**Background**

University hospitals and research groups are working on robot-assisted bone drilling in the spine. They need a lightweight surgical robot arm that brings a drill to a planned axis and holds it there while the surgeon feeds the bit by hand. A small firm builds the arms to order for single laboratories, about five a year. Each customer keeps changing boards and wiring, so everything must stay easy to reach.

**Goals**

- Reach at least 700 mm from shoulder to tool flange, and carry 3 kg at the flange.
- Let the elbow be moved aside while the tool stays in place.
- Turn every axis at 50°/s or faster. Base and tool turn at least 140° either way, and the elbow folds at least 120°.
- Let the surgeon lead the arm by hand.
- Hold its pose under a 150 N hand push on the drill feed, with the drill pointing down and the feed 600 mm out from the shoulder. The bit should give as little as possible.
- Feed a 3 mm bit by hand over at least 35 mm to a hard stop, and return it when released.
- Let a tracking camera locate both the arm's hand and the moving drill.
- Weigh no more than 11 kg with the drill feed.

**Constraints**

- The stand has six M6 screws on a 100 mm circle.
- Tools fit an ISO 9409-1-40-4-M6 flange, and the drill feed comes off as a unit.
- The supply is 48 V DC. When power fails, the arm holds still. Staff can then free it by hand without drive power.
- It works indoors, dry, under a surgical drape.
- This is a premium product: function comes before cost.
- The maker has CNC turning and milling, grinding, sheet-metal work, printing in plastics, painting and electronics assembly. Outside suppliers offer castings, mouldings, gears, coatings, drives and bearings.

## Design

**1. Seven axes in four places**

Six axes fix a tool in space. Moving the elbow aside with the tool still takes a seventh. I use a roll in the base, pitch and yaw at the shoulder, pitch and roll at the elbow, and pitch and roll at the wrist. The links measure 310, 385 and 98 mm, so the flange is 793 mm from the shoulder.

**2. The loads that size the joints**

The arm stretched level with 3 kg is the safe bound for any one axis. The shoulder needs 3 × 9.81 × 0.793 = 23 Nm for the load, and about 25 Nm for the links.

The push acts on the feed's rail, 112 mm from the wrist axis. The elbow's longest lever is therefore 385 + 112 = 497 mm. Link weights are estimates.

| Joint | 3 kg, level | Rated, two drives | Push plus weight | Brakes hold |
|---|---|---|---|---|
| Shoulder | 48 Nm | 56 Nm | 150 × 0.6 + 19 = 109 Nm | 150 Nm |
| Elbow | 23 Nm | 32 Nm | 150 × 0.497 + 11 = 86 Nm | 120 Nm |
| Wrist | 3 Nm | 10.8 Nm | 150 × 0.112 + 1 = 18 Nm | 60 Nm |

**3. Two drives share each pair of axes**

The plain alternative is one motor and reducer per axis. A size 20 strain-wave set is rated at 28 Nm, so one alone can't carry the shoulder's 48 Nm. In a bevel differential, two sets drive one output gear from both sides. Turning together they pitch it; turning against each other they yaw or roll it. Either axis gets both drives.

The price is that simultaneous loads add up in one drive. With the shoulder pitched 30° and yawed 45°, and the elbow bent to bring the forearm further out, I estimate that 3 kg takes 54 of the 56 Nm.

- Sets are size 20, 17 and 14, all 100:1.
- Motors give 0.5, 0.23 and 0.1 Nm. Times 100, that is 50, 23 and 10 Nm before losses, against set ratings of 28, 16 and 5.4 Nm. The reducers are the limit.
- Axis 1 stands upright and carries no gravity torque. A single hollow size 20 set at 160:1 gives 28 Nm.

**4. Motors beside the joint, joined by belts**

A motor in line with each reducer would add its own length and its brake's: 20.5 + 9 mm on each side of the elbow. I put both motors back to back in a block behind the joint and drive the reducers through 1:1 toothed belts. The belts run ahead of the reduction, so they pull little: 0.57 Nm / 17.9 mm = 32 N at the shoulder's peak. Idlers on eccentric posts set the tension.

**5. Bevel gears cut after hardening**

At 43 Nm per side, an elbow tooth takes 43 / 0.0185 = 2.3 kN. Over a 7 mm face that is roughly 650 MPa at the root. Root fatigue and flank pressure under repeated pushes are still to be worked out. The gears are wear steel of 450 HB as sold. Their teeth are milled last, from the ground journal, so no quench distorts them. A shim behind each gear closes the mesh to 0.02 mm of backlash.

The elbow's output runs in two bearings with static ratings of 4.55 and 3.7 kN. I estimate 2.1 and 2.7 kN on them under the push. The shoulder's output runs through the carrier between two 6906 bearings 71 mm apart.

**6. Steel links, for depth**

Strength doesn't decide the tubes: 109 Nm at the pin holes in the bored end of a 30 × 4 tube gives about 82 MPa, or 246 MPa with a notch factor of 3, against S355's 355 MPa. Stiffness does. The 7075 spigots are weaker, with about 148 MPa at the first pin hole before any notch factor; their fatigue life must be calculated before release. The two steel tubes let the bit go an estimated 1.5 mm deeper under the push. Aluminium of the same size would give three times that and save only about 0.5 kg. I choose S355. Each tube end is bored 23 mm for a 55 mm spigot, bonded and cross-pinned by two 5 mm dowels, which carry the joint without the bond.

**7. Feeling the hand, and holding still**

Strain gauges sit on the output side of every joint: on four beams behind elbow and wrist, on the legs of the shoulder's yoke, and on spokes in the base. Leading by hand needs these readings, because reducer friction hides a light push from the motors.

Every joint motor has a spring-applied brake. A button on each link opens the brakes of the joint at its end, and one on the column those of shoulder and axis 1, all from a separate backed-up 48 V line. The arm must be supported meanwhile. The same press first closes relays on the power boards, which short the motors' windings, so that a joint nobody holds sinks slowly instead of dropping. During hand release the brakes get their current only through these relays; in normal running the power boards' own switches open them, and the windings stay free. Hard stops lie 2° past each axis' range.

**8. A drill feed that lifts off**

The rail runs on two vee edges between four rollers on eccentric studs, which take out the play. A dowel in the adapter meets the stop block after 40 mm. The return spring has 0.65 mm wire and 50 coils, about 0.14 N/mm. Compressed by 62 to 102 mm, it gives 9 to 14 N against a slide of some 6.6 N.

One marker star stands on the adapter and a second rides with the drill. The large star passes 3 mm above the small one's spheres. Recess, dowel and two M6 screws hold the whole unit on the flange. Its lead plugs into a socket in the flange's rim, where a threaded ring holds it; without a plug there it would have to be drawn back through the wrist. The earth contact closes first, and the flange keeps its own earth when the drill is off.

**9. Cables**

- The base's cables lie in loose coils that wind with axis 1, then rise through an 11 mm guard tube.
- The 5 mm trunk loops outside shoulder and elbow, with clips on both sides of each loop.
- The drill's lead and the wrist sensor's pass a 7 mm hole through the wrist.
- The links' boards sit in the open round the tubes, where a laboratory can reach them. The column's lie behind shells that unscrew.

**Making, at five a year**

No piece repays a mould or a die.

- Housings, shafts, hubs and sensors: turned, mostly 7075; the motor and input shafts and the elbow's tail shaft are 42CrMo4.
- Carriers, cheeks, motor blocks, yoke: milled from solid 7075. Seats for the ring dowels are reamed in the same set-up as the spigot or bore they are placed from.
- Column shells and belt covers: sintered PA12, 2 mm walls, painted.
- Bought: motors, brakes, strain-wave sets, belts, bearings, encoders, rollers, markers, drill drive and its plug.

**Assembly**

1. Bond the stators. Build rotor, brake and encoder ring on each shaft and fit it into its cheek.
2. Build each carrier with its gears, shims and bearings, then close the cheeks over carrier and motor block.
3. Add reducers, covers, pulleys, belts, idlers and link encoders.
4. Build axis 1 into the base, with the cables that coil there, then add turret, shoulder, upper arm, elbow, forearm and wrist. The boards go on with each link.
5. Fit the other cables and the covers. Set the drill feed on the bench, put it on whole and plug in its lead.

For a belt change, the encoder bracket comes off and returns to the same place on two dowels.

**Check against the brief**

- Reach 700 mm: met, 793 mm.
- Payload 3 kg: to be tested with its centre at the flange. The shoulder's worst pose takes 54 of 56 Nm on estimated weights, and the larger elbow that the push calls for adds 0.3 × 9.81 × 0.31 = 0.9 Nm. A centre 100 mm further out adds about 4 Nm there and goes over the rating.
- Elbow moves aside: met, seven axes; the shoulder's ±45° limits how far.
- 50°/s: 60°/s at the slowest axes by design; to be tested.
- Ranges: met; base and tool ±160°, elbow to 135°.
- Leading by hand: missed in pitch at elbow and wrist, where the gauges are placed to read roll; otherwise to be tested. Both joints need further gauges for pitch; their place has to be worked out.
- 150 N push: to be tested at the shoulder with its yaw near zero, where it takes 109 of the two sets' 114 Nm on estimated weights. At 45° of yaw, pitch and yaw together can ask about 155 Nm, over the brakes' 150 Nm and the two sets' 114 Nm peak: missed there. The controller blocks the drill wherever the push would ask more than 114 Nm, which 600 mm out leaves only a few degrees of yaw, so the elbow can hardly move aside while drilling there. To lift that limit, the shoulder needs sets and brakes for 155 / 2 = 78 Nm a side; whether it may stay is a question for the buyer, still open. Missed at the elbow too: each set stands under 43 to 47 Nm, above its 37 Nm repeated peak. Every hole can repeat that push, so the elbow must get size 20 sets with their 57 Nm. These fit neither its 25 mm bevel journals nor the room beside its idlers, so the whole joint has to be laid out anew, and grows by an estimated 0.3 kg. Met at the wrist, with 18 of 38 Nm peak.
- Give at the bit: 1.5 mm from the tubes alone. Reducers and spigot roots add to it; to be tested.
- Feed 35 mm with return: stroke met, 40 mm; return force to be tested.
- Tracking: to be tested. The small star's shortest side is only 29.5 mm, which limits how well its angle is read. Missed when the stars are seen face on, 27 mm into the stroke: there an arm of the large star hides most of one of the small star's three spheres, so that arm must be moved.
- Mass 11 kg: missed, an estimated 11.8 kg. The steel tubes and long spigots are most of the excess. With the larger elbow it comes to about 12.1 kg: does the buyer accept that for the stiffness and the push?
- Stand and 48 V: met, six M6 threads on a 100 mm circle, and 48 V motors, brakes and drill.
- Flange: met in circle, threads, recess, dowel and rim. Some tools centre on the rim, so it has the standard's 50 mm and is clear for 6 mm behind its face; a rim of 56 mm would keep them off.
- Drill feed off as a unit: met, by two screws and a plug.
- Holding and hand release without drive power: provided; to be tested. Missed if a belt breaks: the brakes hold through the belts, so that joint sinks. They must move to the reducers' input shafts, which gives back 9 mm of the width that the belts save on each side, and close when motor and link encoders disagree. Their room there has to be worked out.
- Drape: most bearings are sealed but the joints have no outer seals, so the arm depends on its drape. How warm motors and boards get beneath it isn't shown, and has to be measured.
- Easy reach of boards and wiring: met at the links' open boards. Missed at elbow and wrist, whose closed ring boards come off only with the sensor, and at the base's coils, shut in by axis 1. Split boards and an opening in the base have to be designed.
- Cost: not costed.

The model that follows still lacks the larger elbow, the brakes on the input shafts, the gauges for pitch, the moved star arm and the better access. It can't be released before they are in and the buyer has agreed to the mass and decided on the shoulder's limit.

design.py (build123d, millimetres) builds the pieces and their assembly, and ends with product, the parts list, where each made piece names the folder of its shop programs. Part 1 of 4:

FILE: design.py
"""Shoulder, elbow and wrist are bevel differentials. Each is driven from both sides, by a motor with
a brake, a toothed belt and a flat strain-wave set on the pitch axis."""
import math
from collections import defaultdict
from dataclasses import dataclass
from functools import cache

from build123d import *


# ---------------------------------------------------------------- sizes: the skeleton
SHOULDER_HEIGHT, UPPER_ARM, FOREARM, TO_FLANGE = 297, 310, 385, 98
POSE = {"base roll": -10, "shoulder pitch": 7, "shoulder yaw": 6, "elbow pitch": 61, "elbow roll": 14, "wrist pitch": 22, "wrist roll": -19}
LIMITS = {"base roll": (-160, 160), "shoulder pitch": (-45, 45), "shoulder yaw": (-45, 45), "elbow pitch": (-45, 135),
          "elbow roll": (-160, 160), "wrist pitch": (-45, 120), "wrist roll": (-160, 160)}
OVERRUN = 2  # degrees from the controller's limit to the end stop
ROLL_STOP, SHOULDER_STOP = LIMITS["base roll"][1] + OVERRUN, LIMITS["shoulder pitch"][1] + OVERRUN

# ---------------------------------------------------------------- sizes: fits and standard parts
PLAY, WIDE_PLAY = 0.03, 0.15  # off a pilot's diameter
PRESS, GENERATOR_PRESS = 0.01, 0.03  # a bearing's interference: N7 seats, k5 journals; a wave generator's: H7 on r6
BOND, EPOXY, LAP_GAP = 0.04, 0.25, 0.1  # room on the diameter: for retaining compound, for epoxy on drawn tube, and for epoxy in a bored one
PIN_TIGHT, PIN_LOOSE = 0.02, 0.03  # reamers under and over a pin's size
WAVE_GAP, WAVE_FREE, SHIM = 0.5, 0.7, 0.5  # a wave washer as fitted and as drawn; a shim ring
MESH_SHIM = 0.2  # behind each bevel; its thickness is picked at assembly, to close the mesh
DRAW = 0.2  # the gap that a clamp's screws leave, so that it bears on the bearing's ring alone
LEAD = 0.3  # lead-in chamfer
THREAD_PITCH = {1.6: 0.35, 2: 0.4, 2.5: 0.45, 3: 0.5, 4: 0.7, 5: 0.8, 6: 1, 10: 1.5, 12: 1, 16: 1.5}
CLEARANCE = {1.6: 1.8, 2: 2.4, 2.5: 2.9, 3: 3.4, 4: 4.5, 5: 5.5, 6: 6.6}
CAP_HEAD = {1.6: (3, 1.5), 2: (3.8, 1.5), 2.5: (4.5, 2), 3: (5.5, 2.5), 4: (7, 3), 5: (8.5, 4), 6: (10, 5), 10: (16, 8)}  # ISO 4762: diameter, key
FLAT_HEAD = {3: (6.72, 2), 4: (8.96, 2.5)}  # ISO 10642: diameter, key
FLAT = 0.5  # depth of the driving flat on a shaft
UP, DOWN = (0, 0, 1), (0, 0, -1)


@dataclass(frozen=True)
class Bearing:
    name: str
    sold_as: str
    bore: float
    od: float
    width: float
    grams: float
    inner_share: float = 0.32

    seat = property(lambda b: round(b.od - PRESS, 2))
    sliding_seat = property(lambda b: round(b.od + PRESS, 2))
    journal = property(lambda b: round(b.bore + PRESS / (2 if b.bore < 10 else 1), 3))


B686 = Bearing("686", "BEARING 686", 6, 13, 5, 2.7)
B688 = Bearing("688", "BEARING 688", 8, 16, 5, 4)
B6801 = Bearing("6801", "BEARING 6801", 12, 21, 5, 6)
B6902 = Bearing("6902", "BEARING 6902", 15, 28, 7, 16)
B6903 = Bearing("6903", "deep-groove ball bearing 6903-2RS", 17, 30, 7, 18)
B6904 = Bearing("6904", "deep-groove ball bearing 6904-2RS, C0 3.7 kN", 20, 37, 9, 37)
B6905 = Bearing("6905", "deep-groove ball bearing 6905-2RS, C0 4.55 kN", 25, 42, 9, 42)
B6704 = Bearing("6704", "thin-section ball bearing 6704-2RS", 20, 27, 4, 6)
B6708 = Bearing("6708", "thin-section ball bearing 6708-2RS", 40, 50, 6, 23)
B6709 = Bearing("6709", "thin-section ball bearing 6709-2RS", 45, 55, 6, 25)
B6710 = Bearing("6710", "thin-section ball bearing 6710-2RS", 50, 62, 6, 34)
B6906 = Bearing("6906", "deep-groove ball bearing 6906-2RS", 30, 47, 9, 45)
B3801 = Bearing("3801", "double-row angular ball bearing 3801-2RS", 12, 21, 7, 8)
B3804 = Bearing("3804", "double-row angular ball bearing 3804-2RS", 20, 32, 10, 22)
B3805 = Bearing("3805", "double-row angular ball bearing 3805-2RS", 25, 37, 10, 26)
B3806 = Bearing("3806", "double-row angular ball bearing 3806-2RS", 30, 42, 10, 30)
CRB20 = Bearing("CRB20", "crossed-roller bearing 20 x 36 x 8, sealed", 20, 36, 8, 40, 0.45)
CRB70 = Bearing("CRB70", "crossed-roller bearing 70 x 86 x 8, sealed", 70, 86, 8, 100, 0.45)


@dataclass(frozen=True)
class Reducer:
    """A flat strain-wave component set."""
    name: str
    ratio: int
    od: float
    length: float
    rim: float  # width of the circular spline
    circle: float
    cup: float
    boss: float
    boss_t: float
    pilot: float
    boss_circle: float
    boss_screw: float
    boss_count: int
    shaft: float
    grams: float
    rated: float
    peak: float


SIZE_14 = Reducer("14", 100, 50, 11, 4.5, 44, 35.6, 23, 2.5, 10, 15.5, 3, 8, 11, 60, 5.4, 19)
SIZE_17 = Reducer("17", 100, 60, 12.5, 5, 54, 43, 28, 2.5, 11, 19.5, 4, 8, 11, 100, 16, 37)
SIZE_20 = Reducer("20", 100, 70, 14, 6, 62, 51, 33, 3, 15, 24, 4, 9, 11, 130, 28, 57)
SIZE_20_BASE = Reducer("20 hollow", 160, 70, 14, 6, 62, 51, 33, 3, 16, 24, 4, 9, 19, 130, 28, 64)


@dataclass(frozen=True)
class Motor:
    """A frameless servo motor with its brake."""
    name: str
    od: float
    length: float
    gap: float
    shaft: float
    brake_od: float
    brake_circle: float
    brake_shaft: float
    rated: float
    peak: float
    per_amp: float
    grams: float
    brake_torque: float
    brake_grams: float
    twin: bool = False  # two discs under the same springs hold twice the torque


MOTOR_38_6 = Motor("38x6", 38, 15.5, 24, 14, 36, 30, 13, 0.1, 0.32, 0.09, 53, 0.3, 48)
MOTOR_38_12 = Motor("38x12", 38, 20.5, 24, 14, 36, 30, 13, 0.23, 0.76, 0.12, 89, 0.6, 55, True)
MOTOR_50_14 = Motor("50x14", 50, 25, 32, 14, 46, 39, 13, 0.5, 1.4, 0.18, 135, 0.75, 80)
MOTOR_50_8 = Motor("50x8", 50, 16, 32, 22, 46, 40, 21, 0.27, 0.9, 0.18, 86, 0.6, 70)
BRAKE_LENGTH, ENCODER_OD, WEB = 9, 24, 6.5


@dataclass(frozen=True)
class Belt:
    """A polyurethane timing belt and its pulleys, 1:1."""
    name: str
    pitch: float
    teeth: int
    tip: float
    flange: float
    width: float
    back: float
    groove_w: float
    groove_depth: float
    groove_r: float
    idler: Bearing
    idler_sense: int  # 1 inside the loop, -1 on the belt's back
    idler_screw: float
    throw: float  # of the idler's eccentric


T2_5 = Belt("T2.5", 2.5, 41, 32.1, 36.5, 4, 0.7, 1.75, 1, 0.55, B688, -1, 3, 1.3)
T5 = Belt("T5", 5, 23, 35.8, 40.5, 6, 1, 3.2, 1.8, 1.05, B6903, 1, 4, 2)  # its steel cords are never bent backward
PULLEY_WEB, PULLEY_ROOM, PULLEY_CIRCLE, RIM_CIRCLE, RIM_T = 2.5, 0.3, 7.8, 26.6, 2.4
SPIDER_T, SPIDER_FOOT, SPIDER_RIM = 3.5, (12.5, 6.5), 2
SPIDER_PIN, SPIDER_PIN_AT = 2.5, 4  # two dowels centre and clock a spider; their way from its screws
LINK_ENCODER, ENCODER_BUSH, MAGNET, ROD_OVER = (18, 12.5), (12, 7.5), (6, 7), 4  # the bush's thread and bore; the rod's end over the spider
COVER_LUG = (11, 2.5)  # width and depth of the six lugs that centre a reducer's cover on the circular spline
SEAT_BOSS, SEAT_WALL, SEAT_RIM_GAP = 25, 0.8, 0.4  # round the input bearing; the wall at each end of its seat; the room over the wave generator
RETAINING_RING, RING_GROOVE = (18.3, 0.5, 3), (21.6, 0.6)  # bore, thickness and gap; diameter and width: it takes the wave generator's pull


@dataclass(frozen=True)
class Differential:
    """One coupled joint. Heights count from the joint's centre, along the pitch axis or along the neck."""
    name: str
    half: float  # half the carrier's width
    barrel: float
    bore: float
    neck: float
    neck_top: float
    ring: float
    module: float
    teeth: int
    face: float
    main_bearing: Bearing
    side_bearing: Bearing
    neck_bearing: Bearing
    hub_circle: float
    hub_screw: float
    hub_count: int
    reducer: Reducer
    motor: Motor
    belt: Belt
    centres: float  # from the pitch axis to the motors' axis
    lean: float  # of that line, off the link's own
    lug: float
    plate: float  # half the cheek's width at the motor
    belt_length: float  # a stock length
    idler: tuple  # where that belt is taut, with the eccentric at mid-travel
    recess: float  # in the driven bevel, for the tail shaft
    tail_bearing: Bearing = None
    tail_z: float = 0

    pitch_r = property(lambda j: j.module * j.teeth / 2)
    back = property(lambda j: j.pitch_r + 2)
    trunnion_circle = property(lambda j: (j.barrel + max(j.bore, j.main_bearing.bore + 2)) / 2)
    main0 = property(lambda j: j.half + 4)
    main1 = property(lambda j: j.main0 + j.main_bearing.width)
    side0 = property(lambda j: j.half - 1)
    hub_end = property(lambda j: j.side0 + j.side_bearing.width)
    neck0 = property(lambda j: j.pitch_r + (8.5 if j.lean else 7))
    neck1 = property(lambda j: j.neck0 + j.neck_bearing.width)
    hub = property(lambda j: j.neck_bearing.bore + 3)  # of each bevel, behind its shim
    hub_top = property(lambda j: j.neck0 + (6 if j.lean else 2.5))
    hub_first = property(lambda j: 0 if j is ELBOW else 45)  # the angle of a screw; none lies over the roll's stop pin
    hub_seat = property(lambda j: j.neck1 + 4)  # under the heads of the hub's screws
    room = property(lambda j: j.back + 1.2)  # the carrier's ceiling over the driven bevel
    stop_z = property(lambda j: j.back + 3.3)
    stop_reach = property(lambda j: j.hub / 2 + ROLL_PIN[j][0])
    tail_end = property(lambda j: j.tail_z - j.tail_bearing.width)
    floor = property(lambda j: j.back - 3)  # of the driven bevel's recess
    neck_circle = property(lambda j: (j.neck + j.neck_bearing.od) / 2)
    neck_screw = property(lambda j: 2 if j.neck < 45 else 2.5)
    spline1 = property(lambda j: j.hub_end + j.reducer.length)
    spline0 = property(lambda j: j.spline1 - j.reducer.rim)
    cheek1 = property(lambda j: j.spline0 + 1.5)
    cheek0 = property(lambda j: j.cheek1 - 6)
    spigot = property(lambda j: j.cheek0 - 1.5)
    cover1 = property(lambda j: j.spline1 + 4)
    belt0 = property(lambda j: j.cover1 + 1.7)
    belt1 = property(lambda j: j.belt0 + j.belt.width)
    motor_bearing0 = property(lambda j: j.belt0 - 4.6 - B6801.width)
    block_radius = property(lambda j: j.motor.od / 2 + (2 if j.lean else 2.5))
    spider_height = property(lambda j: j.belt.width + 10.5)
    lugs = property(lambda j: [(u * j.lug, v * j.lug) for u in (1, -1) for v in (1, -1)])
    dowelled = property(lambda j: [(j.centres + u, v) for u, v in j.lugs if u < 0])
    limits = property(lambda j: LIMITS[f"{j.name.lower()} pitch"])
    mid_pitch = property(lambda j: sum(j.limits) / 2)
    swing = property(lambda j: j.limits[1] - j.mid_pitch + OVERRUN)  # from there to either end stop
    trunnion_turn = property(lambda j: j.mid_pitch - j.lean)  # so that at mid-pitch its ear points to the motors
    ear_r = property(lambda j: (j.ring + j.main_bearing.od) / 4)  # of the pitch stop's dowel
    input_bearing0 = property(lambda j: j.spline1 + SEAT_RIM_GAP + SEAT_WALL + RING_GROOVE[1])


WRIST = Differential("Wrist", 22, 58, 40, 43, 43, 62, 1.5, 24, 6.5, B6708, B3804, CRB20, 13, 2.5, 4, SIZE_14, MOTOR_38_6, T2_5, 53, 38, 16.5, 22, 210, (28, 18.8), 18, B6902, -19)
ELBOW = Differential("Elbow", 26, 66, 46, 51, 45, 72, 1.5, 28, 7, B6709, B3805, B6905, 16.5, 3, 6, SIZE_17, MOTOR_38_12, T2_5, 58, 33, 16.5, 22, 220, (33, 18.6), 28, B6904, -21)
SHOULDER = Differential("Shoulder", 30, 76, 52, 58, 41, 82, 2, 24, 8, B6710, B3806, B6906, 19, 4, 6, SIZE_20, MOTOR_50_14, T5, 129.5, 0, 21.5, 26, 375, (85, 10.5), 30)
PRESSURE_ANGLE, ADDENDUM, DEDENDUM, BACKLASH = 20, 0.85, 1.15, 0.02  # the backlash is a whole mesh's, as shimmed
NECK_BLEND, LEAD_CLIP = 4.5, 77  # the angle of the wrist's clip
GREASE_PORT, SIGHT_HOLE, PORT_X = (6.5, 62), (4.5, 42), 11.5  # diameters and angles from the neck; their place along the barrel
SPOT_FACE = (5.5, 0.5)  # diameter, and depth under the barrel: the elbow's sight holes start on the neck's blend
HUB_PIN, HUB_PIN_LENGTH, AXLE_SCREW = 3, 10, 6
TAIL_SCREW, TAIL_SEAT = 10, -12  # the elbow's: its 36 kN keep the tail shaft's butt shut to 140 Nm; where its head bears
PIN, SLEEVE = 4, (5, 3.2, 4)  # the dowel of stops and structural joints; a ring dowel's outside, bore and length
SLEEVE_SEAT, SLEEVE_POSITION = 2.6, 0.02  # the depth of its seats, with room for the reamer's lead, and the zone that their axes lie in
STOP_ROD, STOP_BUFFER, STOP_BELOW = (10, 95), (13, 30), 52  # the shoulder's pitch stop: diameters and lengths, and its place under the axis
YAW_STOP_TIP, YAW_STOP_SEAT = 63.5, 18
EAR_PIN, EAR_BLEND, STOP_GROOVE = {ELBOW: (4, 6), WRIST: (3, 6)}, 3.5, (0.4, 2)  # the pitch stops' dowels; their groove's width over them, and its depth
ROLL_PIN = {ELBOW: (2.5, 6), WRIST: (2.7, 5.3)}  # how far the roll's stop dowel stands out, and its hole's depth; the wrist's keeps a wall to the leads' bore
LEAD_SLOT, BASE_BUSH, NECK_HOLE, COLUMN_HOLE = 4.5, 7, 7, 12  # for the leads' bushes


@dataclass(frozen=True)
class Sensor:
    """The torque sensor behind a neck, with the ring boards that surround it."""
    joint: Differential
    cage: float
    bore: float
    window: float
    flange: float
    flange_t: float
    board: float
    board_circle: float
    screw: float
    holes: tuple  # circle, angles
    pins: tuple  # the same for its dowels
    pin: float
    standoff: float  # of the lowest board over the neck: the stack's screws pass 1.5 or more over those of the neck ring

    board0 = property(lambda s: s.joint.neck_top + s.standoff)
    flange0 = property(lambda s: s.board0 + RING_BOARDS * (BOARD_T + SPACER))
    top = property(lambda s: s.flange0 + s.flange_t)
    window_z = property(lambda s: s.board0 + 12)
    wall = property(lambda s: (math.sqrt(s.cage ** 2 - s.window ** 2) + math.sqrt(s.bore ** 2 - s.window ** 2)) / 4)  # to the middle of a window's side


BOARD_T, SPACER, RING_BOARDS, SPIGOT, WINDOW_HEIGHT = 1.6, 5, 4, 28, 16
ROOT_HOLES, ROOT_PINS, PIN_DEPTH = (41, (30, 150, 210, 330)), (40, (90, 270)), 4.5
WRIST_SENSOR = Sensor(WRIST, 28, 19, 11, 46, 4, 50, 36, 3, (38, (22.5, 112.5, 202.5, 292.5)), (38, (67.5, 247.5)), 3, 8.5)
ELBOW_SENSOR = Sensor(ELBOW, 34, 23, 13, 48, 5, 58, 42, 4, ROOT_HOLES, ROOT_PINS, PIN, 10.5)
GAUGE, GAUGE_OFFSET = (2.6, 3, 0.3), 3.3  # it lies that far from its beam's middle, where torque bends the beam
BUS_PIN, BUS_PINS = 0.6, {"+3V3": -34, "GND": -18, "SDA": 18, "SCL": 34}  # through all the boards of a stack; angles

# ---------------------------------------------------------------- sizes: links
TUBE_OD, TUBE_ID, TUBE_SEAT, TUBE_LAP, SPIGOT_BORE = 30, 22, 23, 55, 10  # steel, for stiffness; each end is bored for a spigot 2.4 diameters long
LAP_PIN, LAP_PINS = 5, (10, 45)  # two hardened dowels in each lap, which carry it without the bond; their ways from the tube's end
ROOT_OD, ROOT_LENGTH, ROOT_SEAT, BLOCK_PAD = 48, 28, 5.5, 28
ROOT_GROOVE, ROOT_WINDOW, ROOT_SCALLOP = (31, 23, 25), (8, 16), (16.4, 24.9)  # diameter, from, to; diameter, height; diameter, way from the axis
COLLAR, COLLAR_T = 35, 10
BOARD_L, BOARD_W, BOARD_HOLE = 110, 32, (40, 12)
PAD_W, PAD_T = 8, 2  # the insulating pad under each end of a board
# The middles of the boards' sockets; X runs along the tube toward the motors. A third number is the angle in which a low socket faces.
POWER_PLUGS = {"48 V": (-49, -10.8, 270), "motor 1": (-21.8, -10.8, 270), "motor 2": (21.8, 10.8, 90), "brake 1": (-33, -12.3), "brake 2": (33, 12.3), "control 1": (-6.4, -12.8), "control 2": (6.4, 12.8)}
SUPPLY_PLUGS = {"trunk in": (-24, -8), "trunk out": (24, -8), "48 V 1": (-49, -10.8, 270), "48 V 2": (-49, 10.8, 90), "logic 1": (43, -12.3), "logic 2": (51, 0),
                "tool": (5.5, -10.8, 270), "earth": (21, 10.8, 90)}
COLUMN_PLUGS = {"trunk in": (16, -2, 180), "trunk out": (26, -2, 0), "48 V 1": SUPPLY_PLUGS["48 V 1"], "48 V 2": SUPPLY_PLUGS["48 V 2"], "logic 2": (52, -9),
                "earth": (-7.5, -10.8, 270), "button": (46.2, -12)}  # low trunk sockets: the shell leaves no room over the board
LOGIC_PLUGS = {"supply": (-29, -12.3), "control 1": (-38, 12.3), "control 2": (-22.5, 12.3), "control 3": (-7, 12.3), "encoders 1": (51, 0), "encoders 2": (29, 12.3), "encoders 3": (29, -12.3),
               "torque 1": (-51, 5), "torque 2": (-51, -5)}
RING_PLUGS = {"bus": 90, "gauge": 135}  # angles
TRUNK_SOCKET, TRUNK_PLUG, SIGNAL_SOCKET, LOW_SOCKET = 7, 15, 3, 4  # three heights, and the way from a low socket's middle to its mouth
CLIP_T, CLIP_W, CLIP_REACH = 0.4, 6, 4  # a P-clip's band, and the way from its screw to its loop
EARTH_SCREW, EARTH_WASHER, LUG_T, LUG_BARREL = 3, 0.4, 0.6, (2.8, 4.5, 9.5)  # a ring terminal's barrel: diameter, from, to
YOKE_IN, YOKE_T, YOKE_W, YOKE_ARCH = 43, 9, 50, 74
YOKE_OUT, YOKE_TOP, YAW_CIRCLE, YAW_PILOT = YOKE_IN + YOKE_T, YOKE_ARCH + YOKE_T, 42.5, 33
YAW_PINS, YOKE_BEAM, YOKE_CLIP = (60, 240), (20.5, 39), (0, -YOKE_OUT, 53)


@dataclass(frozen=True)
class Link:
    """A tube that slants from the last joint's output to the next joint's motor block."""
    name: str
    joint: Differential
    length: float
    start: float
    boards_at: float

    rise = property(lambda k: k.length - k.start - k.joint.centres * math.cos(math.radians(k.joint.lean)))
    offset = property(lambda k: k.joint.centres * math.sin(math.radians(k.joint.lean)))
    slant = property(lambda k: math.degrees(math.atan2(k.offset, k.rise)))
    span = property(lambda k: math.hypot(k.offset, k.rise))
    tube = property(lambda k: k.span - ROOT_LENGTH - BLOCK_PAD)
    block_turn = property(lambda k: k.joint.lean + k.slant)


BLOCK_CLIP, TUBE_CLIP = 20, 26  # from the motors' axis, and from the tube's end
UPPER = Link("Upper arm", ELBOW, UPPER_ARM, YOKE_TOP, 92)
FORE = Link("Forearm", WRIST, FOREARM, ELBOW_SENSOR.top, 167)

# ---------------------------------------------------------------- sizes: base and column
COLUMN_OD, SHELL_T, SHELL_Z = 115, 2, (22, 228)
FOOT_CIRCLE, SOCKET_Z, BASE_TOP, BASE_BORE, BASE_CIRCLE = 100, 11, 66, 97, 102.5
SHIELD_Z, BARREL_Z, BARREL_OD, SHIELD_CIRCLE, BASE_ENCODER_OD = 21, 35, 60, 55, 32
BASE_STATOR_Z, BASE_SPLINE_Z, BASE_BEARING_Z, BASE_RING_CIRCLE = 46, 70, 86, 91
BASE_BEARING_TOP = BASE_BEARING_Z + CRB70.width
BASE_RING_OD, BASE_RING_T, BASE_STOP_R, TURRET_PINS, LUG_PINS = 97, 3.4, 51.2, (60, 240), (-7, 7)
BASE_BOSS_Z = BASE_SPLINE_Z + SIZE_20_BASE.length
GUARD_OD, GUARD_ID, TURRET_PILOT, TURRET_CIRCLE, TURRET_Z, TURRET_TOP, LUG_TOP = 13, 11, 52, 60.5, 98.4, 104, 114
TURRET_OD = COLUMN_OD - 2 * SHELL_T - 0.4
TURRET_SCREWS, LUG_Z, SHELL_SCREW_Z, SHELL_SCREWS = (-14, 0, 14), 109, 101, (50, 130)
BAR_Z, BAR_Y, BAR_SCREW_Y, COLUMN_BOARD_X = (120, 200), (17, 29), 21.5, 20
GUARD_SCREW_Z, CABLE_WAY, CLIP_BAR_Z, CLIP_SPACER = (122, 234), (16, 41), 220, 9
LEDGE, BASE_CLIP, BASE_EARTH, HOUSING_CLIP, TURRET_EARTH = (56, 4.5), (32, 5), (38, 122), (34, 120), (46, 270)  # the base's: bore and height; then radii and angles
GLAND, GLAND_WEB, GLAND_HEIGHT, GAUGE_WAY = 16, 8, 15, (2.4, 12.5)  # the gauge leads' holes beside it: diameter and radius
GLAND_HOLES = {"trunk": (0, 2, 5), "motor": (-2.6, -2, 2.4), "brake": (-3.7, 0.6, 1.2), "motor encoder": (0.2, -3.4, 1.4), "link encoder": (2.4, -2.6, 1.4)}  # x, y, diameter
SEAM_SCREW, SEAM_PAD, BASE_GROOVE = (54, 35, 4), (51, 8), (101, 29, 41)  # across the shell's seam: x, z, grip; its pad's inner face and height; the room for that
SEAM_POCKET = 4.6  # for that screw's head
BELT_SEAM = (0.8, 0.5)  # width and depth
BELT_COVER = [(100, 74, 68), (130, 73, 71), (190, 69, 71), (248, 60, 71)]  # height, width, reach from axis 1

# ---------------------------------------------------------------- sizes: flange and drill slide
FLANGE_OD, FLANGE_CIRCLE, FLANGE_RECESS, FLANGE_DOWEL = 50, 40, 25, 6  # ISO 9409-1-40-4-M6
ADAPTER_OD, ADAPTER_T, ADAPTER_SEAT, ADAPTER_SCREWS = 80, 6, 2.2, (0, 180)  # the two of the flange's screws that the rail leaves open
TOOL_LEAD_AT = (146, 87.5)  # angle and height of the drill lead's way out of the flange
FLANGE_EARTH, FLANGE_SOCKET, RIM_SCREWS = (225, 88.5), (8, 9, 3, 10), (193, 200)  # angle and height; diameter, depth, collar and the plug's length; angles on the adapter
PLUG_THREAD = (6, 5)  # diameter and length, on the drill's plug
RAIL_W, RAIL_VEE, RAIL_Z, RAIL_Y = 19, 12.5, (9, 19), (-90, 80)
RAIL_TAPER, HANDLE_OD, HANDLE_LENGTH, HANDLE_ROUND = 11, 10.5, 32, 2.5
BAR_TOP, BAR_END, RAIL_SCREW_X, RAIL_SCREW_Y = 35, 82, 6.2, (76, 24, -22)
BAR_HOLE, BAR_PIN, BAR_PIN_AT = (2.2, 12), (2, 12, 5), (62, 31)  # diameter and y; diameter, length and depth; y and z
ROLLER_OD, ROLLER_ROOT, ROLLER_W, ROLLER_Y, ROLLER_THROW = 19, 15, 8, 16.5, 0.4
ROLLER_X, ROLLER_Z = RAIL_VEE + ROLLER_ROOT / 2, sum(RAIL_Z) / 2
STROKE, STOP_PIN, SPRING_PIN_Y = 40, (14.6, 29), -20
BUFFER_OD = 8
BUFFER_Y = SPRING_PIN_Y - (PIN + BUFFER_OD) / 2
STOP_BLOCK = (STOP_PIN[1] + 1.5 + STROKE, 85)
SPRING_OD, SPRING_WIRE, SPRING_FITTED, SPRING_FREE, SPRING_COILS = 7, 0.65, 83, 145, 50
SEAT_T, RETAINER = 1.5, 2.5  # a spring seat's head, and the screw behind the upper one
SPRING_Y, SPRING_Z = SPRING_PIN_Y + PIN / 2 + SEAT_T, RAIL_Z[1] + SPRING_OD / 2 + 0.25
RETAINER_Y = SPRING_Y + SPRING_FITTED + SEAT_T + RETAINER / 2
CLAMP_W, CLAMP_Y, CLAMP_Z, CLAMP_SCREWS, SADDLE_SCREWS = 40, (-90, -32), (45, 65), (15.5, (-37, -85)), (-45, -72)
DRILL_Z, DRIVE_OD, DRIVE_Y, SADDLE_SEAT, CLAMP_SUNK = 50, 19, (-98, -24), 36.4, 4
DRILL_D, DRILL_TIP, DRILL_SHANK, COLLET_OD = 3, -196, 17, 4.4
FLUTE_LENGTH, FLUTE_LEAD, DRIVE_RINGS = 45, 20, (2, 4, 6)  # the last are grooves, from the drive's rear end
DRIVE_KEY, DRIVE_KEY_Y = 3, sum(SADDLE_SCREWS) / 2  # a dowel in the saddle's bed enters a groove round the drive
SIDE_SCREWS, BLOCK_SCREW_Y = ((-54, -75), 41.5), 73.5  # in the saddle's side; in the stop block's
POST_X, POST_OD, STAR_Z, STAR_T, STAR_HUB, STAR_BOSS = 34, 12, 98, 5, 21, (16, 4)
STAR_PIN, POST_PINS, SMALL_POST_PINS = 2, 8, 7.2  # two dowels clock each end of a post; their spacings
STAR_ARMS = [(125, 60), (55, 70), (-55, 50), (-125, 68)]  # angle, length
SMALL_STAR_Y, SMALL_STAR_Z, SMALL_STAR_T, SMALL_POST_OD = -40, 75, 3, 11
SMALL_ARMS = [(90, 18), (200, 18), (-68, 39)]
MARKER_OD, MARKER_HEIGHT = 12, 11


# ---------------------------------------------------------------- features
def polar(radius, angle):
    return radius * math.cos(math.radians(angle)), radius * math.sin(math.radians(angle))


def bolt_circle(diameter, angles, z, first=0, centre=(0, 0)):
    """Points on a circle; angles is their count or their list."""
    if isinstance(angles, int):
        angles = [first + k * 360 / angles for k in range(angles)]
    return [(centre[0] + polar(diameter / 2, a)[0], centre[1] + polar(diameter / 2, a)[1], z) for a in angles]


def revolved(corners, mode=Mode.ADD, plane=Plane.XY):
    """Revolves (radius, height) corners about the plane's normal."""
    with BuildSketch(Plane(plane.origin, x_dir=plane.x_dir, z_dir=-plane.y_dir)) as section:
        with BuildLine():
            Polyline(*corners, close=True)
        make_face()
    return revolve(section.sketch, Axis(plane.origin, plane.z_dir), mode=mode)


def chamfered(outside, inside=(), lead=LEAD):
    """The half section of a turned body. Steps are (diameter, from, to), cones add the diameter at their end; outer corners are chamfered."""
    def run(steps):
        return [p for d, a, b, *end in steps for p in (Vector(d / 2, a), Vector((end[0] if end else d) / 2, b))]
    line = run(outside) + run(inside or [(0, outside[0][1], outside[-1][2])])[::-1]
    line = [p for k, p in enumerate(line) if (p - line[k - 1]).length > 1e-6]
    corners = []
    for k, p in enumerate(line):
        before, after = p - line[k - 1], line[(k + 1) % len(line)] - p
        size = min(lead, 0.4 * before.length, 0.4 * after.length)
        if p.X > 0 and size > 0.15 and before.normalized().cross(after.normalized()).Z > 0.99:
            corners += [p - before.normalized() * size, p + after.normalized() * size]
        else:
            corners.append(p)
    return [(p.X, p.Y) for p in corners]


def turned(outside, inside=(), lead=LEAD):
    revolved(chamfered(outside, inside, lead))


def mouths(points, way):
    return Locations(*[Plane(p, z_dir=way).location for p in points])


def drilled(points, way, diameter, depth, mode=Mode.SUBTRACT):
    with mouths(points, way):
        Cylinder(diameter / 2, depth, align=(Align.CENTER, Align.CENTER, Align.MIN), mode=mode)


def bosses(points, way, diameter, height):
    drilled(points, way, diameter, height, Mode.ADD)


def tapped(points, way, size, depth, through=False):
    """Threads at the major diameter; a blind one has its core drilled on past the tap."""
    drilled(points, way, size, depth)
    if not through:
        drilled(points, way, size - THREAD_PITCH[size], depth + 2.5 * THREAD_PITCH[size])


def counterbored(points, way, size, depth, sunk):
    drilled(points, way, CLEARANCE[size], depth)
    drilled(points, way, CAP_HEAD[size][0] + (0.2 if size < 2 else 0.5), sunk)


def countersunk(points, way, size, depth):
    drilled(points, way, CLEARANCE[size], depth)
    lead_in(points, way, CLEARANCE[size], (FLAT_HEAD[size][0] - CLEARANCE[size]) / 2)


def lead_in(points, way, diameter, size=LEAD):
    with mouths(points, way):
        Cone(diameter / 2 + size, diameter / 2 - 0.1, size + 0.1, align=(Align.CENTER, Align.CENTER, Align.MIN), mode=Mode.SUBTRACT)


def seat(point, way, diameter, depth):
    """A bored seat with its lead-in."""
    drilled([point], way, diameter, depth)
    lead_in([point], way, diameter)


def slab(x, y, z, mode=Mode.ADD):
    """A box between three pairs of coordinates."""
    with Locations((min(x), min(y), min(z))):
        Box(abs(x[1] - x[0]), abs(y[1] - y[0]), abs(z[1] - z[0]), align=(Align.MIN,) * 3, mode=mode)


def stop_lug(radii, pin_turn):
    """A lug about -Y. A pin of the size PIN, which starts on +Y, lies flat on its flanks after pin_turn either way."""
    flank = [Vector(-PIN / 2, -r).rotate(Axis.Z, 180 - pin_turn) for r in radii]
    return [(p.X, p.Y) for p in flank] + [(-p.X, p.Y) for p in flank[::-1]]


def lead_slot(angle, reach, z0, z1):
    """Open to the end face, so that a stator or brake slides in with its lead and plug on."""
    with Locations(Rot(0, 0, angle)):
        slab((0, reach), (-LEAD_SLOT / 2, LEAD_SLOT / 2), (z0, z1), Mode.SUBTRACT)


def flat(diameter, z0, z1, mode=Mode.SUBTRACT):
    """The driving flat of a shaft, or of the bore that goes over it."""
    half = diameter / 2 if mode == Mode.SUBTRACT else math.sqrt(FLAT * diameter)
    slab((diameter / 2 - FLAT, diameter / 2 + (1 if mode == Mode.SUBTRACT else 0.2)), (-half, half), (z0, z1), mode)


# ---------------------------------------------------------------- the differential: carrier and gears
def trunnion_holes(j, z, turn=0):
    return bolt_circle(j.trunnion_circle, 4, z, 45 + turn)


def wrist_clip_seat():
    z, y = polar(1, LEAD_CLIP)
    return Plane((0, y * WRIST.barrel / 2, z * WRIST.barrel / 2), x_dir=(1, 0, 0), z_dir=(0, y, z))


@cache
def make_carrier(j):
    """A barrel along the pitch axis X, with the driven bevel's neck along Z; the shoulder's has a neck on both sides."""
    sides = (1, -1) if j is SHOULDER else (1,)
    with BuildPart() as carrier:
        with Locations(Rot(0, 90, 0) * Rot(0, 0, 90 * (j is SHOULDER))):
            Cylinder(j.barrel / 2, 2 * j.half + 20)
        for side in sides:
            bosses([(0, 0, 0)], (0, 0, side), j.neck, j.neck_top + 8)
        fillet([e for e in carrier.edges() if e.geom_type == GeomType.BSPLINE], NECK_BLEND)
        slab((-j.half, j.half), (-j.barrel, j.barrel), (-j.neck_top, j.neck_top), Mode.INTERSECT)
        for side in (1, -1):
            seat((side * j.half, 0, 0), (-side, 0, 0), j.bore, j.half)
            tapped([(side * j.half, y, z) for y, z, _ in trunnion_holes(j, 0, -j.trunnion_turn)], (-side, 0, 0), 3, 5.5)
        drilled([(0, 0, 0)], UP, j.bore - 1, j.room)  # room for the driven bevel
        for side in sides:
            seat((0, 0, side * j.neck_top), (0, 0, -side), j.neck_bearing.seat, j.neck_top - j.neck0)
        if j is SHOULDER:
            drilled([(0, 0, -j.neck_top)], UP, j.neck_bearing.od - 4, 2 * j.neck_top)
        else:
            throat = j.neck_bearing.od - 4
            drilled([(0, 0, j.neck0)], DOWN, throat + 1, 0.5)
            with BuildSketch() as way_round:  # the lug that is left stops the roll
                Circle(throat / 2)
                Polygon(*stop_lug((j.hub / 2, throat), ROLL_STOP), align=None, mode=Mode.SUBTRACT)
                Circle(j.hub / 2 + 0.5)
                fillet([v for v in way_round.vertices() if v.Y < -1 and math.hypot(v.X, v.Y) > throat / 2 - 0.01], 2.1)
            extrude(amount=j.neck0, mode=Mode.SUBTRACT)
            tapped(bolt_circle(j.neck_circle, 6, j.neck_top, 30), DOWN, j.neck_screw, 6)
            for diameter, angle in (GREASE_PORT, SIGHT_HOLE):  # over the mesh, which is shimmed by its contact pattern
                for z, y in (polar(1, angle), polar(1, -angle)):
                    drilled([(x * PORT_X, y * 14, z * 14) for x in (1, -1)], (0, y, z), diameter, j.barrel)
            if j is ELBOW:
                floor = j.barrel / 2 - SPOT_FACE[1]
                for z, y in (polar(1, SIGHT_HOLE[1]), polar(1, -SIGHT_HOLE[1])):
                    drilled([(x * PORT_X, y * floor, z * floor) for x in (1, -1)], (0, y, z), SPOT_FACE[0], j.barrel)
            drilled([(0, 0, j.tail_z + 0.5)], DOWN, j.tail_bearing.sliding_seat, j.barrel / 2)
            drilled([(0, 0, 0)], DOWN, j.tail_bearing.od - 3, j.barrel / 2)
        if j is WRIST:  # for the leads' clip
            clip = wrist_clip_seat()
            tapped([clip.origin], -clip.z_dir, 2.5, 5)
    return carrier.part


def trunnion_section(j):
    """As turned: a flange with an ear keeps stock for it."""
    main, side = j.main_bearing, j.side_bearing
    return chamfered([(j.bore - PLAY, j.half - 1.5, j.half), (j.ring + 1 if j in EAR_PIN else j.barrel, j.half, j.main0 - 0.5), (main.bore + 2, j.main0 - 0.5, j.main0), (main.journal, j.main0, j.main1)],
                     [(side.seat, j.half - 1.5, j.hub_end), (side.od - 3, j.hub_end, j.main1)])


@cache
def make_trunnion(j):
    """Closes the carrier: outside it runs in the cheek, inside it holds the side bevel's bearing."""
    with BuildPart() as trunnion:
        revolved(trunnion_section(j))
        if j in EAR_PIN:  # the ear holds the pitch stop's dowel
            with BuildSketch() as outline:
                Circle(j.barrel / 2)
                with Locations((-j.ear_r, 0)):
                    Circle(j.ring / 2 - j.ear_r)
                fillet([v for v in outline.vertices() if abs(v.Y) > 0.01], EAR_BLEND)
            extrude(amount=j.main1, mode=Mode.INTERSECT)
            drilled([(-j.ear_r, 0, j.half)], UP, EAR_PIN[j][0] - PIN_TIGHT, j.main0 - j.half)
        countersunk(trunnion_holes(j, j.main0 - 0.5), DOWN, 3, 3.5)
    return trunnion.part


def tooth_gap(j):
    """Half the gap's section on the back cone, as (across, height over the pitch cone): its root, then points of the spherical involute."""
    pitch, cone = math.pi / 4, j.pitch_r * math.sqrt(2)
    base = math.asin(math.sin(pitch) * math.cos(math.radians(PRESSURE_ANGLE)))

    def involute(slope):
        return math.acos(math.cos(slope) / math.cos(base)) / math.sin(base) - math.acos(math.tan(base) / math.tan(slope))

    points = [(0, -DEDENDUM * j.module)]
    for height in (-0.75, -0.6, -0.35, 0, 0.35, 0.7, 1):
        slope = pitch + math.atan(height * j.module / cone)
        angle = (math.pi * j.module + BACKLASH) / 4 / j.pitch_r + involute(slope) - involute(pitch)
        ray = Vector(math.tan(slope) * math.cos(angle), math.tan(slope) * math.sin(angle), 1)
        ray *= 2 * j.pitch_r / (ray.X + ray.Z)
        points.append((ray.Y, (ray.X - ray.Z) * math.sqrt(0.5)))
    return points


def on_cone(j, across, height, share=1.0):
    """A point of the tooth gap at angle 0; share is its distance from the apex, 1 at the back cone."""
    return Vector(j.pitch_r + height * math.sqrt(0.5), across, j.pitch_r - height * math.sqrt(0.5)) * share


def toe(j):
    return 1 - j.face / (j.pitch_r * math.sqrt(2))


def bevel_body(j, hub, bore):
    """A straight mitre gear with its apex at the origin and a tooth on X. hub and bore continue its section."""
    # The steel is hard as sold and the teeth are cut last, from the ground journal, so that no quench distorts them.
    tip, root = on_cone(j, 0, ADDENDUM * j.module), on_cone(j, 0, -(DEDENDUM + 0.1) * j.module)
    front = root * toe(j)
    blank = revolved([(bore[-1][0], front.Z), (front.X, front.Z), (tip.X * toe(j), tip.Z * toe(j)), (tip.X, tip.Z), (j.pitch_r - 2, j.back), *hub, *bore])
    fillet([e for e in blank.edges().filter_by(GeomType.CIRCLE) if math.dist((e.radius, e.arc_center.Z), hub[0]) < 0.01], 0.6)
    bottom, *flank = tooth_gap(j)
    sections = []
    for share in (toe(j) - 0.03, 1.03):
        right, left = ([on_cone(j, side * u, v, share) for u, v in flank] for side in (1, -1))
        sections.append(Wire([Edge.make_three_point_arc(left[0], on_cone(j, *bottom, share), right[0]), Edge.make_spline(right),
                              Edge.make_line(right[-1], left[-1]), Edge.make_spline(left[::-1])]))
    with PolarLocations(0, j.teeth, 180 / j.teeth):
        add(Solid.make_loft(sections, ruled=True), mode=Mode.SUBTRACT)


@cache
def make_side_bevel(j):
    r, journal, pilot, end = j.reducer, j.side_bearing.journal / 2, (j.reducer.pilot - PLAY) / 2, j.hub_end + 2
    with BuildPart() as bevel:
        bevel_body(j, [(j.hub / 2, j.back), (j.hub / 2, j.side0 - MESH_SHIM), (journal, j.side0 - MESH_SHIM), (journal, j.hub_end - LEAD), (journal - LEAD, j.hub_end),
                       (pilot, j.hub_end), (pilot, end - LEAD), (pilot - LEAD, end), (0, end)],
                   [(0, j.back - 1), (j.pitch_r - 9.6, j.back - 1), (j.pitch_r - 9, j.back - 1.6)])
        tapped(bolt_circle(r.boss_circle, r.boss_count, j.hub_end), DOWN, r.boss_screw, 6.5)
        drilled([(0, 0, end)], DOWN, 3 + PIN_LOOSE, end)  # reamed; the encoder's slender rod slides in, and is set with retaining compound
    return bevel.part


def hub_pins(j, z):
    """The dowels that carry the driven bevel's torque, between its screws."""
    return bolt_circle(j.hub_circle, 3 if j.hub_count == 6 else 4, z, j.hub_first + 180 / j.hub_count)


def hub_screws(j, z):
    return bolt_circle(j.hub_circle, j.hub_count, z, j.hub_first)


@cache
def make_driven_bevel(j):
    journal, bore = j.neck_bearing.journal / 2, TAIL_SCREW if j is ELBOW else NECK_HOLE  # the elbow's is tapped
    with BuildPart() as bevel:
        bevel_body(j, [(j.hub / 2, j.back), (j.hub / 2, j.neck0 - MESH_SHIM), (journal, j.neck0 - MESH_SHIM), (journal, j.hub_top - LEAD), (journal - LEAD, j.hub_top)],
                   [(bore / 2, j.hub_top), (bore / 2, j.floor), (j.recess / 2 - 0.6, j.floor), (j.recess / 2, j.floor - 0.6)])
        if j is WRIST:  # its screws go on into the tail shaft
            drilled(hub_screws(j, j.hub_top), DOWN, CLEARANCE[j.hub_screw], j.hub_top - j.floor)
        else:
            tapped(hub_screws(j, j.hub_top), DOWN, j.hub_screw, 7)
        drilled(hub_pins(j, j.hub_top), DOWN, HUB_PIN + PIN_LOOSE, HUB_PIN_LENGTH / 2 + 0.6)
        if j is not SHOULDER:  # the roll's stop pin
            drilled([(0, j.hub / 2, j.stop_z)], (0, -1, 0), PIN - PIN_TIGHT, ROLL_PIN[j][1])
    return bevel.part


@cache
def make_tail_shaft(j):
    """Carries the driven bevel on to a second bearing, so that the tooth forces don't tilt the neck's. The wrist's is hollow for the leads.
    The elbow's is steel: at 85 Nm its bearing takes 2.7 kN and the neck's 2.1 kN, both radially, and its butt 125 Nm."""
    b, z, end = j.tail_bearing, j.tail_z, j.tail_end
    with BuildPart() as shaft:
        if j is WRIST:
            turned([(b.journal, end, z), (j.recess - WIDE_PLAY, z, j.floor)], [(NECK_HOLE, end, j.floor)], lead=0.7)
            tapped(hub_screws(j, j.floor), DOWN, j.hub_screw, 9.5)
        else:
            turned([(b.journal, end, z), (b.bore + 4, z, z + 2), (j.recess - PLAY, z + 2, j.floor)], [(CAP_HEAD[TAIL_SCREW][0] + 0.5, end, TAIL_SEAT), (TAIL_SCREW + 0.5, TAIL_SEAT, j.floor)], lead=0.6)
    return shaft.part


@cache
def make_neck_ring(j):
    """Clamps the outer ring of the neck's bearing."""
    od = j.neck_bearing.od
    with BuildPart() as ring:
        turned([(od - PLAY, j.neck1, j.neck_top + DRAW), (j.neck + 1, j.neck_top + DRAW, j.neck_top + 3)], [(od - 4, j.neck1, j.neck_top + 3)])
        drilled(bolt_circle(j.neck_circle, 6, j.neck_top, 30), UP, CLEARANCE[j.neck_screw], 3)
    return ring.part


@cache
def make_torque_sensor(s):
    """The joint's output shaft. Four windows leave four beams, which carry the strain gauges."""
    j, b = s.joint, s.joint.neck_bearing
    with BuildPart() as sensor:
        turned([(b.bore - PLAY, j.hub_top + DRAW, j.neck1), (b.bore + 5, j.neck1, j.neck1 + 2), (s.cage, j.neck1 + 2, s.flange0), (s.flange, s.flange0, s.top), (SPIGOT - PLAY, s.top, s.top + 2)],
               [(NECK_HOLE, j.hub_top + DRAW, j.hub_seat), (s.bore, j.hub_seat, s.top + 2)])
        for plane in (Plane.XZ, Plane.YZ):
            with BuildSketch(plane):
                with Locations((0, s.window_z)):
                    RectangleRounded(s.window, WINDOW_HEIGHT, 3.2)
            extrude(amount=s.cage, both=True, mode=Mode.SUBTRACT)
        drilled(hub_screws(j, j.hub_top), UP, CLEARANCE[j.hub_screw], j.hub_seat - j.hub_top)
        drilled(hub_pins(j, j.hub_top), UP, HUB_PIN - PIN_TIGHT, j.hub_seat - j.hub_top)
        drilled(bolt_circle(*s.pins, s.top), DOWN, s.pin - PIN_TIGHT, s.flange_t)
        tapped(bolt_circle(*s.holes, s.top), DOWN, s.screw, s.flange_t, through=True)
        tapped(bolt_circle(s.board_circle, 2, s.top), DOWN, 2, s.flange_t, through=True)
    return sensor.part


@cache
def make_yaw_hub():
    """Joins the yoke's rear leg to the shoulder's driven bevel, through the neck bearing."""
    j, top = SHOULDER, YOKE_OUT + 4
    with BuildPart() as hub:
        turned([(j.neck_bearing.bore - PLAY, j.hub_top, j.neck1), (YAW_PILOT - PLAY, j.neck1, YOKE_OUT), (YOKE_W, YOKE_OUT, top)], [(NECK_HOLE, j.hub_top, j.hub_seat), (27, j.hub_seat, top)])
        drilled(hub_screws(j, j.hub_top), UP, CLEARANCE[j.hub_screw], j.hub_seat - j.hub_top)
        drilled(hub_pins(j, j.hub_top), UP, HUB_PIN - PIN_TIGHT, j.hub_seat - j.hub_top)
        drilled(bolt_circle(YAW_CIRCLE, YAW_PINS, top), DOWN, PIN + PIN_LOOSE, 4)
        drilled(bolt_circle(YAW_CIRCLE, 6, top, 30), DOWN, CLEARANCE[3], 4)
        tapped(bolt_circle(WRIST_SENSOR.board_circle, 2, top), DOWN, 2, 4, through=True)
    return hub.part


@cache
def make_yaw_axle():
    """From the yoke's front leg through the carrier into the driven bevel: it takes the tooth forces' bending, and closes both neck bearings."""
    j, top, end = SHOULDER, YOKE_OUT + 4, SHIM - SHOULDER.floor
    pilot, journal = j.recess - WIDE_PLAY, j.neck_bearing.bore - PLAY
    with BuildPart() as axle:
        turned([(pilot, end, j.neck0 - 3), (pilot, j.neck0 - 3, j.neck0 - 1, journal), (journal, j.neck0 - 1, j.neck1), (YAW_PILOT - PLAY, j.neck1, YOKE_OUT), (YOKE_W, YOKE_OUT, top)],
               [(0, end, 0), (22, 0, top)])
        tapped([(0, 0, end)], UP, AXLE_SCREW, 11)
        drilled(bolt_circle(YAW_CIRCLE, 6, top, 30), DOWN, CLEARANCE[3], 4)
    return axle.part


@cache
def make_yoke():
    """The arch over the shoulder. Windows in its legs leave four gauged beams. Each of two bridges reads a rear beam less the front beam
    diagonal to it, which cancels a force along the arm; their sum gives the pitch torque, their difference the yaw torque."""
    with BuildPart() as yoke:
        with BuildSketch(Plane.YZ):
            with Locations((0, -YOKE_W)):
                RectangleRounded(2 * YOKE_OUT, 2 * (YOKE_TOP + YOKE_W), 27)
                RectangleRounded(2 * YOKE_IN, 2 * (YOKE_ARCH + YOKE_W), 21, mode=Mode.SUBTRACT)
        extrude(amount=YOKE_W / 2, both=True)
        with BuildSketch(Plane.XZ):
            Circle(YOKE_W / 2)
            Rectangle(YOKE_W, YOKE_TOP, align=(Align.CENTER, Align.MIN))
            with Locations((0, YOKE_BEAM[1])):
                RectangleRounded(32, 20, 5.5, mode=Mode.SUBTRACT)
        extrude(amount=YOKE_OUT, both=True, mode=Mode.INTERSECT)
        for side in (1, -1):  # room for the spiders at the yaw's stops
            with BuildSketch(Plane.YZ.offset(side * YOKE_W / 2)):
                with Locations((0, YOKE_ARCH + 4)):
                    RectangleRounded(2 * YOKE_IN - 16, 50, 21, align=(Align.CENTER, Align.MAX))
            extrude(amount=-side * 3.5, mode=Mode.SUBTRACT)
        tapped([YOKE_CLIP], (0, 1, 0), 2.5, 5)
        drilled([(x, YOKE_OUT, -z) for x, z, _ in bolt_circle(YAW_CIRCLE, YAW_PINS, 0)], (0, -1, 0), PIN - PIN_TIGHT, YOKE_T)
        drilled(bolt_circle(*ROOT_PINS, YOKE_TOP), DOWN, PIN - PIN_TIGHT, PIN_DEPTH)
        bosses([(0, 0, YOKE_TOP)], UP, SPIGOT - PLAY, 2)
        seat((0, 0, YOKE_TOP + 2), DOWN, YAW_STOP_SEAT, YOKE_T + 2)
        tapped(bolt_circle(*ROOT_HOLES, YOKE_TOP), DOWN, 4, YOKE_T, through=True)
        for side in (1, -1):
            seat((0, side * YOKE_OUT, 0), (0, -side, 0), YAW_PILOT, YOKE_T)
            tapped([(x, side * YOKE_OUT, z) for x, z, _ in bolt_circle(YAW_CIRCLE, 6, 0, 30)], (0, -side, 0), 3, YOKE_T, through=True)
    return yoke.part


@cache
def make_yaw_stop():
    """A cone under the yoke's arch. At either end of the yaw it lies flat on the rim of a reducer's cover."""
    rim, (cos, sin) = SHOULDER.reducer.od / 2 + 3, polar(1, SHOULDER_STOP)
    tip, foot = (2 * (z * cos - rim) / sin for z in (YAW_STOP_TIP, YOKE_ARCH - 1))
    with BuildPart() as stop:
        turned([(tip, YAW_STOP_TIP, YOKE_ARCH - 1, foot), (foot, YOKE_ARCH - 1, YOKE_ARCH), (YAW_STOP_SEAT + 0.06, YOKE_ARCH, YOKE_TOP)])
    return stop.part


# ---------------------------------------------------------------- the differential: fork and drives (Z along the pitch axis, the motor toward X)
def spline_holes(r, z):
    return bolt_circle(r.circle, 6, z, 30)


def below_shoulder(height):
    return SHOULDER_HEIGHT - height

@cache
def make_cheek(j):
    """One side of the fork: the carrier's bearing and the circular spline at one end, the motor's end shield at the other."""
    r, m, c = j.reducer, j.motor, j.centres
    head = j.ring / 2 - 2.5
    end = below_shoulder(TURRET_TOP) if j is SHOULDER else c + j.plate
    waist = (60 if j is SHOULDER else end - 7, j.plate)
    tangent = polar(head, math.degrees(math.atan2(waist[1], waist[0]) + math.acos(head / math.hypot(*waist))))
    with BuildPart() as cheek:
        with BuildSketch(Plane.XY.offset(j.cheek0)) as outline:
            Circle(head)
            Polygon((tangent[0], -tangent[1]), (waist[0], -j.plate), (end, -j.plate), (end, j.plate), waist, tangent, align=None)
            fillet(outline.vertices().group_by(Axis.X)[-1], 2 if j is SHOULDER else 6.5)
        extrude(amount=j.cheek1 - j.cheek0)
        bosses([(0, 0, j.main0 + 0.5)], UP, j.ring, j.cheek1 - 3.5 - j.main0 - 0.5)
        bosses([(c, 0, j.cheek0)], DOWN, m.od + BOND - PLAY, j.cheek0 - j.spigot)
        bosses([(c, 0, j.cheek1)], UP, 29, j.motor_bearing0 + B6801.width + 1 - j.cheek1)
        seat((0, 0, j.main0 + 0.5), UP, j.main_bearing.seat, j.main_bearing.width - 0.5)
        drilled([(0, 0, j.main1)], UP, j.main_bearing.od - 2.5, 0.6)
        drilled([(0, 0, j.main1)], UP, r.cup + 2, 20)
        seat((0, 0, j.cheek1), DOWN, r.od + PLAY, j.cheek1 - j.spline0)
        clear = r.circle + 3 < j.main_bearing.od - 2.5
        tapped(spline_holes(r, j.spline0), DOWN, 3, j.spline0 - j.main1 + (-0.6 if clear else 1.1), through=clear)
        seat((c, 0, j.spigot), UP, ENCODER_OD + BOND, j.motor_bearing0 - j.spigot)
        seat((c, 0, j.motor_bearing0), UP, B6801.seat, B6801.width)
        drilled([(c, 0, j.motor_bearing0)], UP, B6801.od - 2.5, 20)
        tapped(bolt_circle(m.brake_circle, 3, j.spigot, 60 if j is not SHOULDER else 0, (c, 0)), UP, 2, 4)
        drilled([(c + u, v, j.cheek1) for u, v in j.lugs], DOWN, CLEARANCE[3], 6)
        drilled([(*p, j.cheek0) for p in j.dowelled], UP, SLEEVE[0] + PIN_LOOSE, SLEEVE_SEAT)
        tapped([(j.idler[0] + j.belt.throw, side * j.idler[1], j.cheek1) for side in (1, -1)], DOWN, j.belt.idler_screw, 6, through=True)
        with BuildSketch(Plane.XY.offset(j.spigot)):  # way for the encoder's lead
            with Locations((c + (-25 if j is SHOULDER else 25), 0)):
                SlotOverall(34, 3.2)
        extrude(amount=4, mode=Mode.SUBTRACT)
        if j is SHOULDER:
            drilled([(below_shoulder(LUG_Z), y, j.cheek1) for y in TURRET_SCREWS], DOWN, CLEARANCE[4], 6)
            drilled([(below_shoulder(z), side * BAR_SCREW_Y, j.cheek1) for z in (*BAR_Z, CLIP_BAR_Z) for side in (1, -1)], DOWN, CLEARANCE[3], 6)
            tapped([(below_shoulder(z), 0, j.cheek1) for z in GUARD_SCREW_Z], DOWN, 3, 6, through=True)
            drilled([(below_shoulder(LUG_Z), y, j.cheek1) for y in LUG_PINS], DOWN, PIN + PIN_LOOSE, 6)
            drilled([(STOP_BELOW, 0, j.cheek1)], DOWN, STOP_ROD[0] + PIN_LOOSE, 6)
        else:  # the trunnion's dowel runs in this groove, whose ends stop the pitch
            room, depth = STOP_GROOVE
            reach = j.swing - math.degrees(room / 2 / j.ear_r)
            with BuildSketch(Plane.XY.offset(j.main0 + 0.5)):
                SlotArc(CenterArc((0, 0), j.ear_r, -reach, 2 * reach, mode=Mode.PRIVATE), EAR_PIN[j][0] + room)
            extrude(amount=depth, mode=Mode.SUBTRACT)
    return cheek.part


def lead_heights(j):
    """Where the leads of stator and brake leave the motor block."""
    return WEB + j.motor.length - 2.5, j.spigot - 3


def block_clip_seat(j):
    """On the side of a motor block's pad that faces the outside of the bend; Y runs along the pad."""
    along = Vector(BLOCK_PAD, 17 - j.block_radius).normalized()
    normal = Vector(-along.Y, along.X)
    return Plane(Vector(0, j.block_radius - 1) + along * BLOCK_CLIP, x_dir=UP, z_dir=normal)


def block_earth_seat(j):
    """Opposite the clip, on the supply board's side."""
    (x, y, _), (u, v, _) = block_clip_seat(j).origin, block_clip_seat(j).z_dir
    return Plane((x, -y, 0), x_dir=DOWN, z_dir=(u, -v, 0))


@cache
def make_motor_block(j, link=None):
    """Houses both motors back to back, and joins the cheeks. With a link, its spigot on X goes into that link's tube."""
    m, turn = j.motor, link.block_turn if link else 0
    radius = j.block_radius
    lugs = bolt_circle(2 * math.sqrt(2) * j.lug, 4, 0, 45 + turn)
    with BuildPart() as block:
        for half, pad in ((j.cheek0, False), (16, True))[:2 if link else 1]:
            with BuildSketch() as section:
                Circle(radius)
                with Locations(*lugs):
                    Circle(3.4)
                fillet([v for v in section.vertices() if abs(math.hypot(v.X, v.Y) - radius) < 0.01 and abs(v.Y) > 0.01], 5.5)
                if pad:
                    Polygon((0, -radius + 1), (BLOCK_PAD, -16), (BLOCK_PAD, 16), (0, radius - 1), align=None)
            extrude(amount=half, both=True)
        if link:
            bosses([(BLOCK_PAD, 0, 0)], (1, 0, 0), TUBE_SEAT - LAP_GAP, TUBE_LAP)
            drilled([(BLOCK_PAD + TUBE_LAP, 0, 0)], (-1, 0, 0), SPIGOT_BORE, TUBE_LAP - 5)
            drilled([(BLOCK_PAD + at, -TUBE_OD / 2, 0) for at in LAP_PINS], (0, 1, 0), LAP_PIN - PIN_TIGHT, TUBE_OD)
            tapped([block_earth_seat(j).origin], -block_earth_seat(j).z_dir, EARTH_SCREW, 6)
            tapped([block_clip_seat(j).origin], -block_clip_seat(j).z_dir, 2.5, 5)
        for side in (1, -1):
            seat((0, 0, side * j.cheek0), (0, 0, -side), m.od + BOND, j.cheek0 - WEB)
            seat((0, 0, side * WEB), (0, 0, -side), B686.sliding_seat, WEB - 0.5)
            tapped([(x, y, side * j.cheek0) for x, y, _ in lugs], (0, 0, -side), 3, 9)
            drilled([(x, y, side * j.cheek0) for x, y, _ in lugs[1:3]], (0, 0, -side), SLEEVE[0] - PIN_TIGHT, SLEEVE_SEAT)
            lead_slot(turn if link else 180, radius + 2, side * (lead_heights(j)[0] - LEAD_SLOT / 2), side * j.cheek0)
        drilled([(0, 0, -1)], UP, B686.od - 2.5, 2)
    return block.part


def dowel_tolerances(j, link=None):
    """A cheek meets the motor block at its spigot and two ring dowels. Their seats are reamed in the set-up that cuts spigot or bore, and placed from it."""
    turn, z, spigot = link.block_turn if link else 0, j.cheek0, (j.motor.od + BOND - PLAY) / 2
    in_cheek = [(*p, z + 1) for p in j.dowelled]
    in_block = [p for side in (1, -1) for p in bolt_circle(2 * math.sqrt(2) * j.lug, (135 + turn, 225 + turn), side * (z - 1))]
    datums = {"cheek": [(j.centres - j.lug - 5, j.lug, z), (j.centres, spigot, z - 1)],
              "motor block": [(*polar(j.block_radius - 1, turn + 90), z), (*polar((j.motor.od + BOND) / 2, turn + 90), z - 5)]}
    return {f"{j.name} {piece}": {"datums": datums[piece], "features": [{"at": at, "position": SLEEVE_POSITION} for at in seats]}
            for piece, seats in (("cheek", in_cheek), ("motor block", in_block))}


@cache
def make_motor_shaft(j):
    m, brake0, end = j.motor, j.spigot - BRAKE_LENGTH - 0.5, j.belt0 - PULLEY_ROOM - PULLEY_WEB + 1
    with BuildPart() as shaft:
        turned([(B686.journal, 0.5 + WAVE_GAP, 5.5 + WAVE_GAP), (8, 5.5 + WAVE_GAP, 7.2), (m.shaft + 2, 7.2, 8.5), (m.shaft - BOND, 8.5, brake0), (m.brake_shaft - BOND, brake0, j.motor_bearing0), (B6801.journal, j.motor_bearing0, end)])
        flat(m.brake_shaft, brake0, j.motor_bearing0)
        tapped(bolt_circle(PULLEY_CIRCLE, 3, end), DOWN, 2, 5.5)
    return shaft.part


@cache
def make_input_shaft(j):
    """Carries wave generator and pulley; hollow for the encoder's rod."""
    end = j.belt1 + PULLEY_ROOM + 1 - DRAW
    with BuildPart() as shaft:
        turned([(j.reducer.shaft + GENERATOR_PRESS, j.spline0, j.spline1), (14, j.spline1, j.input_bearing0), (B3801.journal, j.input_bearing0, end)])
        drilled([(0, 0, j.spline0)], UP, 3.5, 30)
        flat(j.reducer.shaft, j.spline0, j.spline1)
        tapped(bolt_circle(PULLEY_CIRCLE, 3, end), DOWN, 2, 5.5)
    return shaft.part


def spider_pins(r, z, turn=0):
    """Beside the screws of two feet."""
    return [tuple(Vector(r.circle / 2, side * SPIDER_PIN_AT, z).rotate(Axis.Z, turn + side * 120)) for side in (1, -1)]


def cover_section(j):
    r, z, lug_depth = j.reducer, j.spline1, COVER_LUG[1]
    rim, seat1 = z + SEAT_RIM_GAP, j.input_bearing0 + B3801.width
    return chamfered([(r.od + 6, z - lug_depth, j.cover1), (SEAT_BOSS, j.cover1, seat1 + SEAT_WALL)],
                     [(r.od + PRESS, z - lug_depth, z), (r.cup + 2, z, rim), (B3801.seat, rim, seat1), (B3801.od - 2.5, seat1, seat1 + SEAT_WALL)])


def ring_groove(j):
    return RING_GROOVE[0], j.input_bearing0 - RING_GROOVE[1], j.input_bearing0


@cache
def make_reducer_cover(j):
    """Centres the wave generator on the circular spline: bearing and generator are pressed, and its lugs are bored 0.01 over the spline."""
    r, z, (lug_width, lug_depth) = j.reducer, j.spline1, COVER_LUG
    with BuildPart() as cover:
        revolved(cover_section(j))
        diameter, z0, z1 = ring_groove(j)
        drilled([(0, 0, z0)], UP, diameter, z1 - z0)
        with BuildSketch(Plane.XY.offset(z)):  # room over the flexspline's edge
            Circle(r.cup / 2 + 1)
            Circle(SEAT_BOSS / 2, mode=Mode.SUBTRACT)
        extrude(amount=1, mode=Mode.SUBTRACT)
        with BuildSketch(Plane.XY.offset(z)):
            Circle(r.od)
            with PolarLocations(r.od / 2, 6):
                Rectangle(12, lug_width, mode=Mode.SUBTRACT)
        extrude(amount=-lug_depth, mode=Mode.SUBTRACT)
        drilled(spider_pins(r, j.cover1), DOWN, SPIDER_PIN - PIN_TIGHT, j.cover1 - z)
        counterbored(spline_holes(r, j.cover1), DOWN, 3, 4, 2.8)
        tapped(bolt_circle(r.circle, 3, j.cover1), DOWN, 2.5, 4, through=True)
        if j is not SHOULDER:  # the screws' seats run out through the rim
            with BuildSketch(Plane.XY.offset(j.cover1)):
                with PolarLocations(r.circle / 2 + 4, 6, 30):
                    SlotCenterToCenter(8, 6.4)
            extrude(amount=-2.8, mode=Mode.SUBTRACT)
    return cover.part
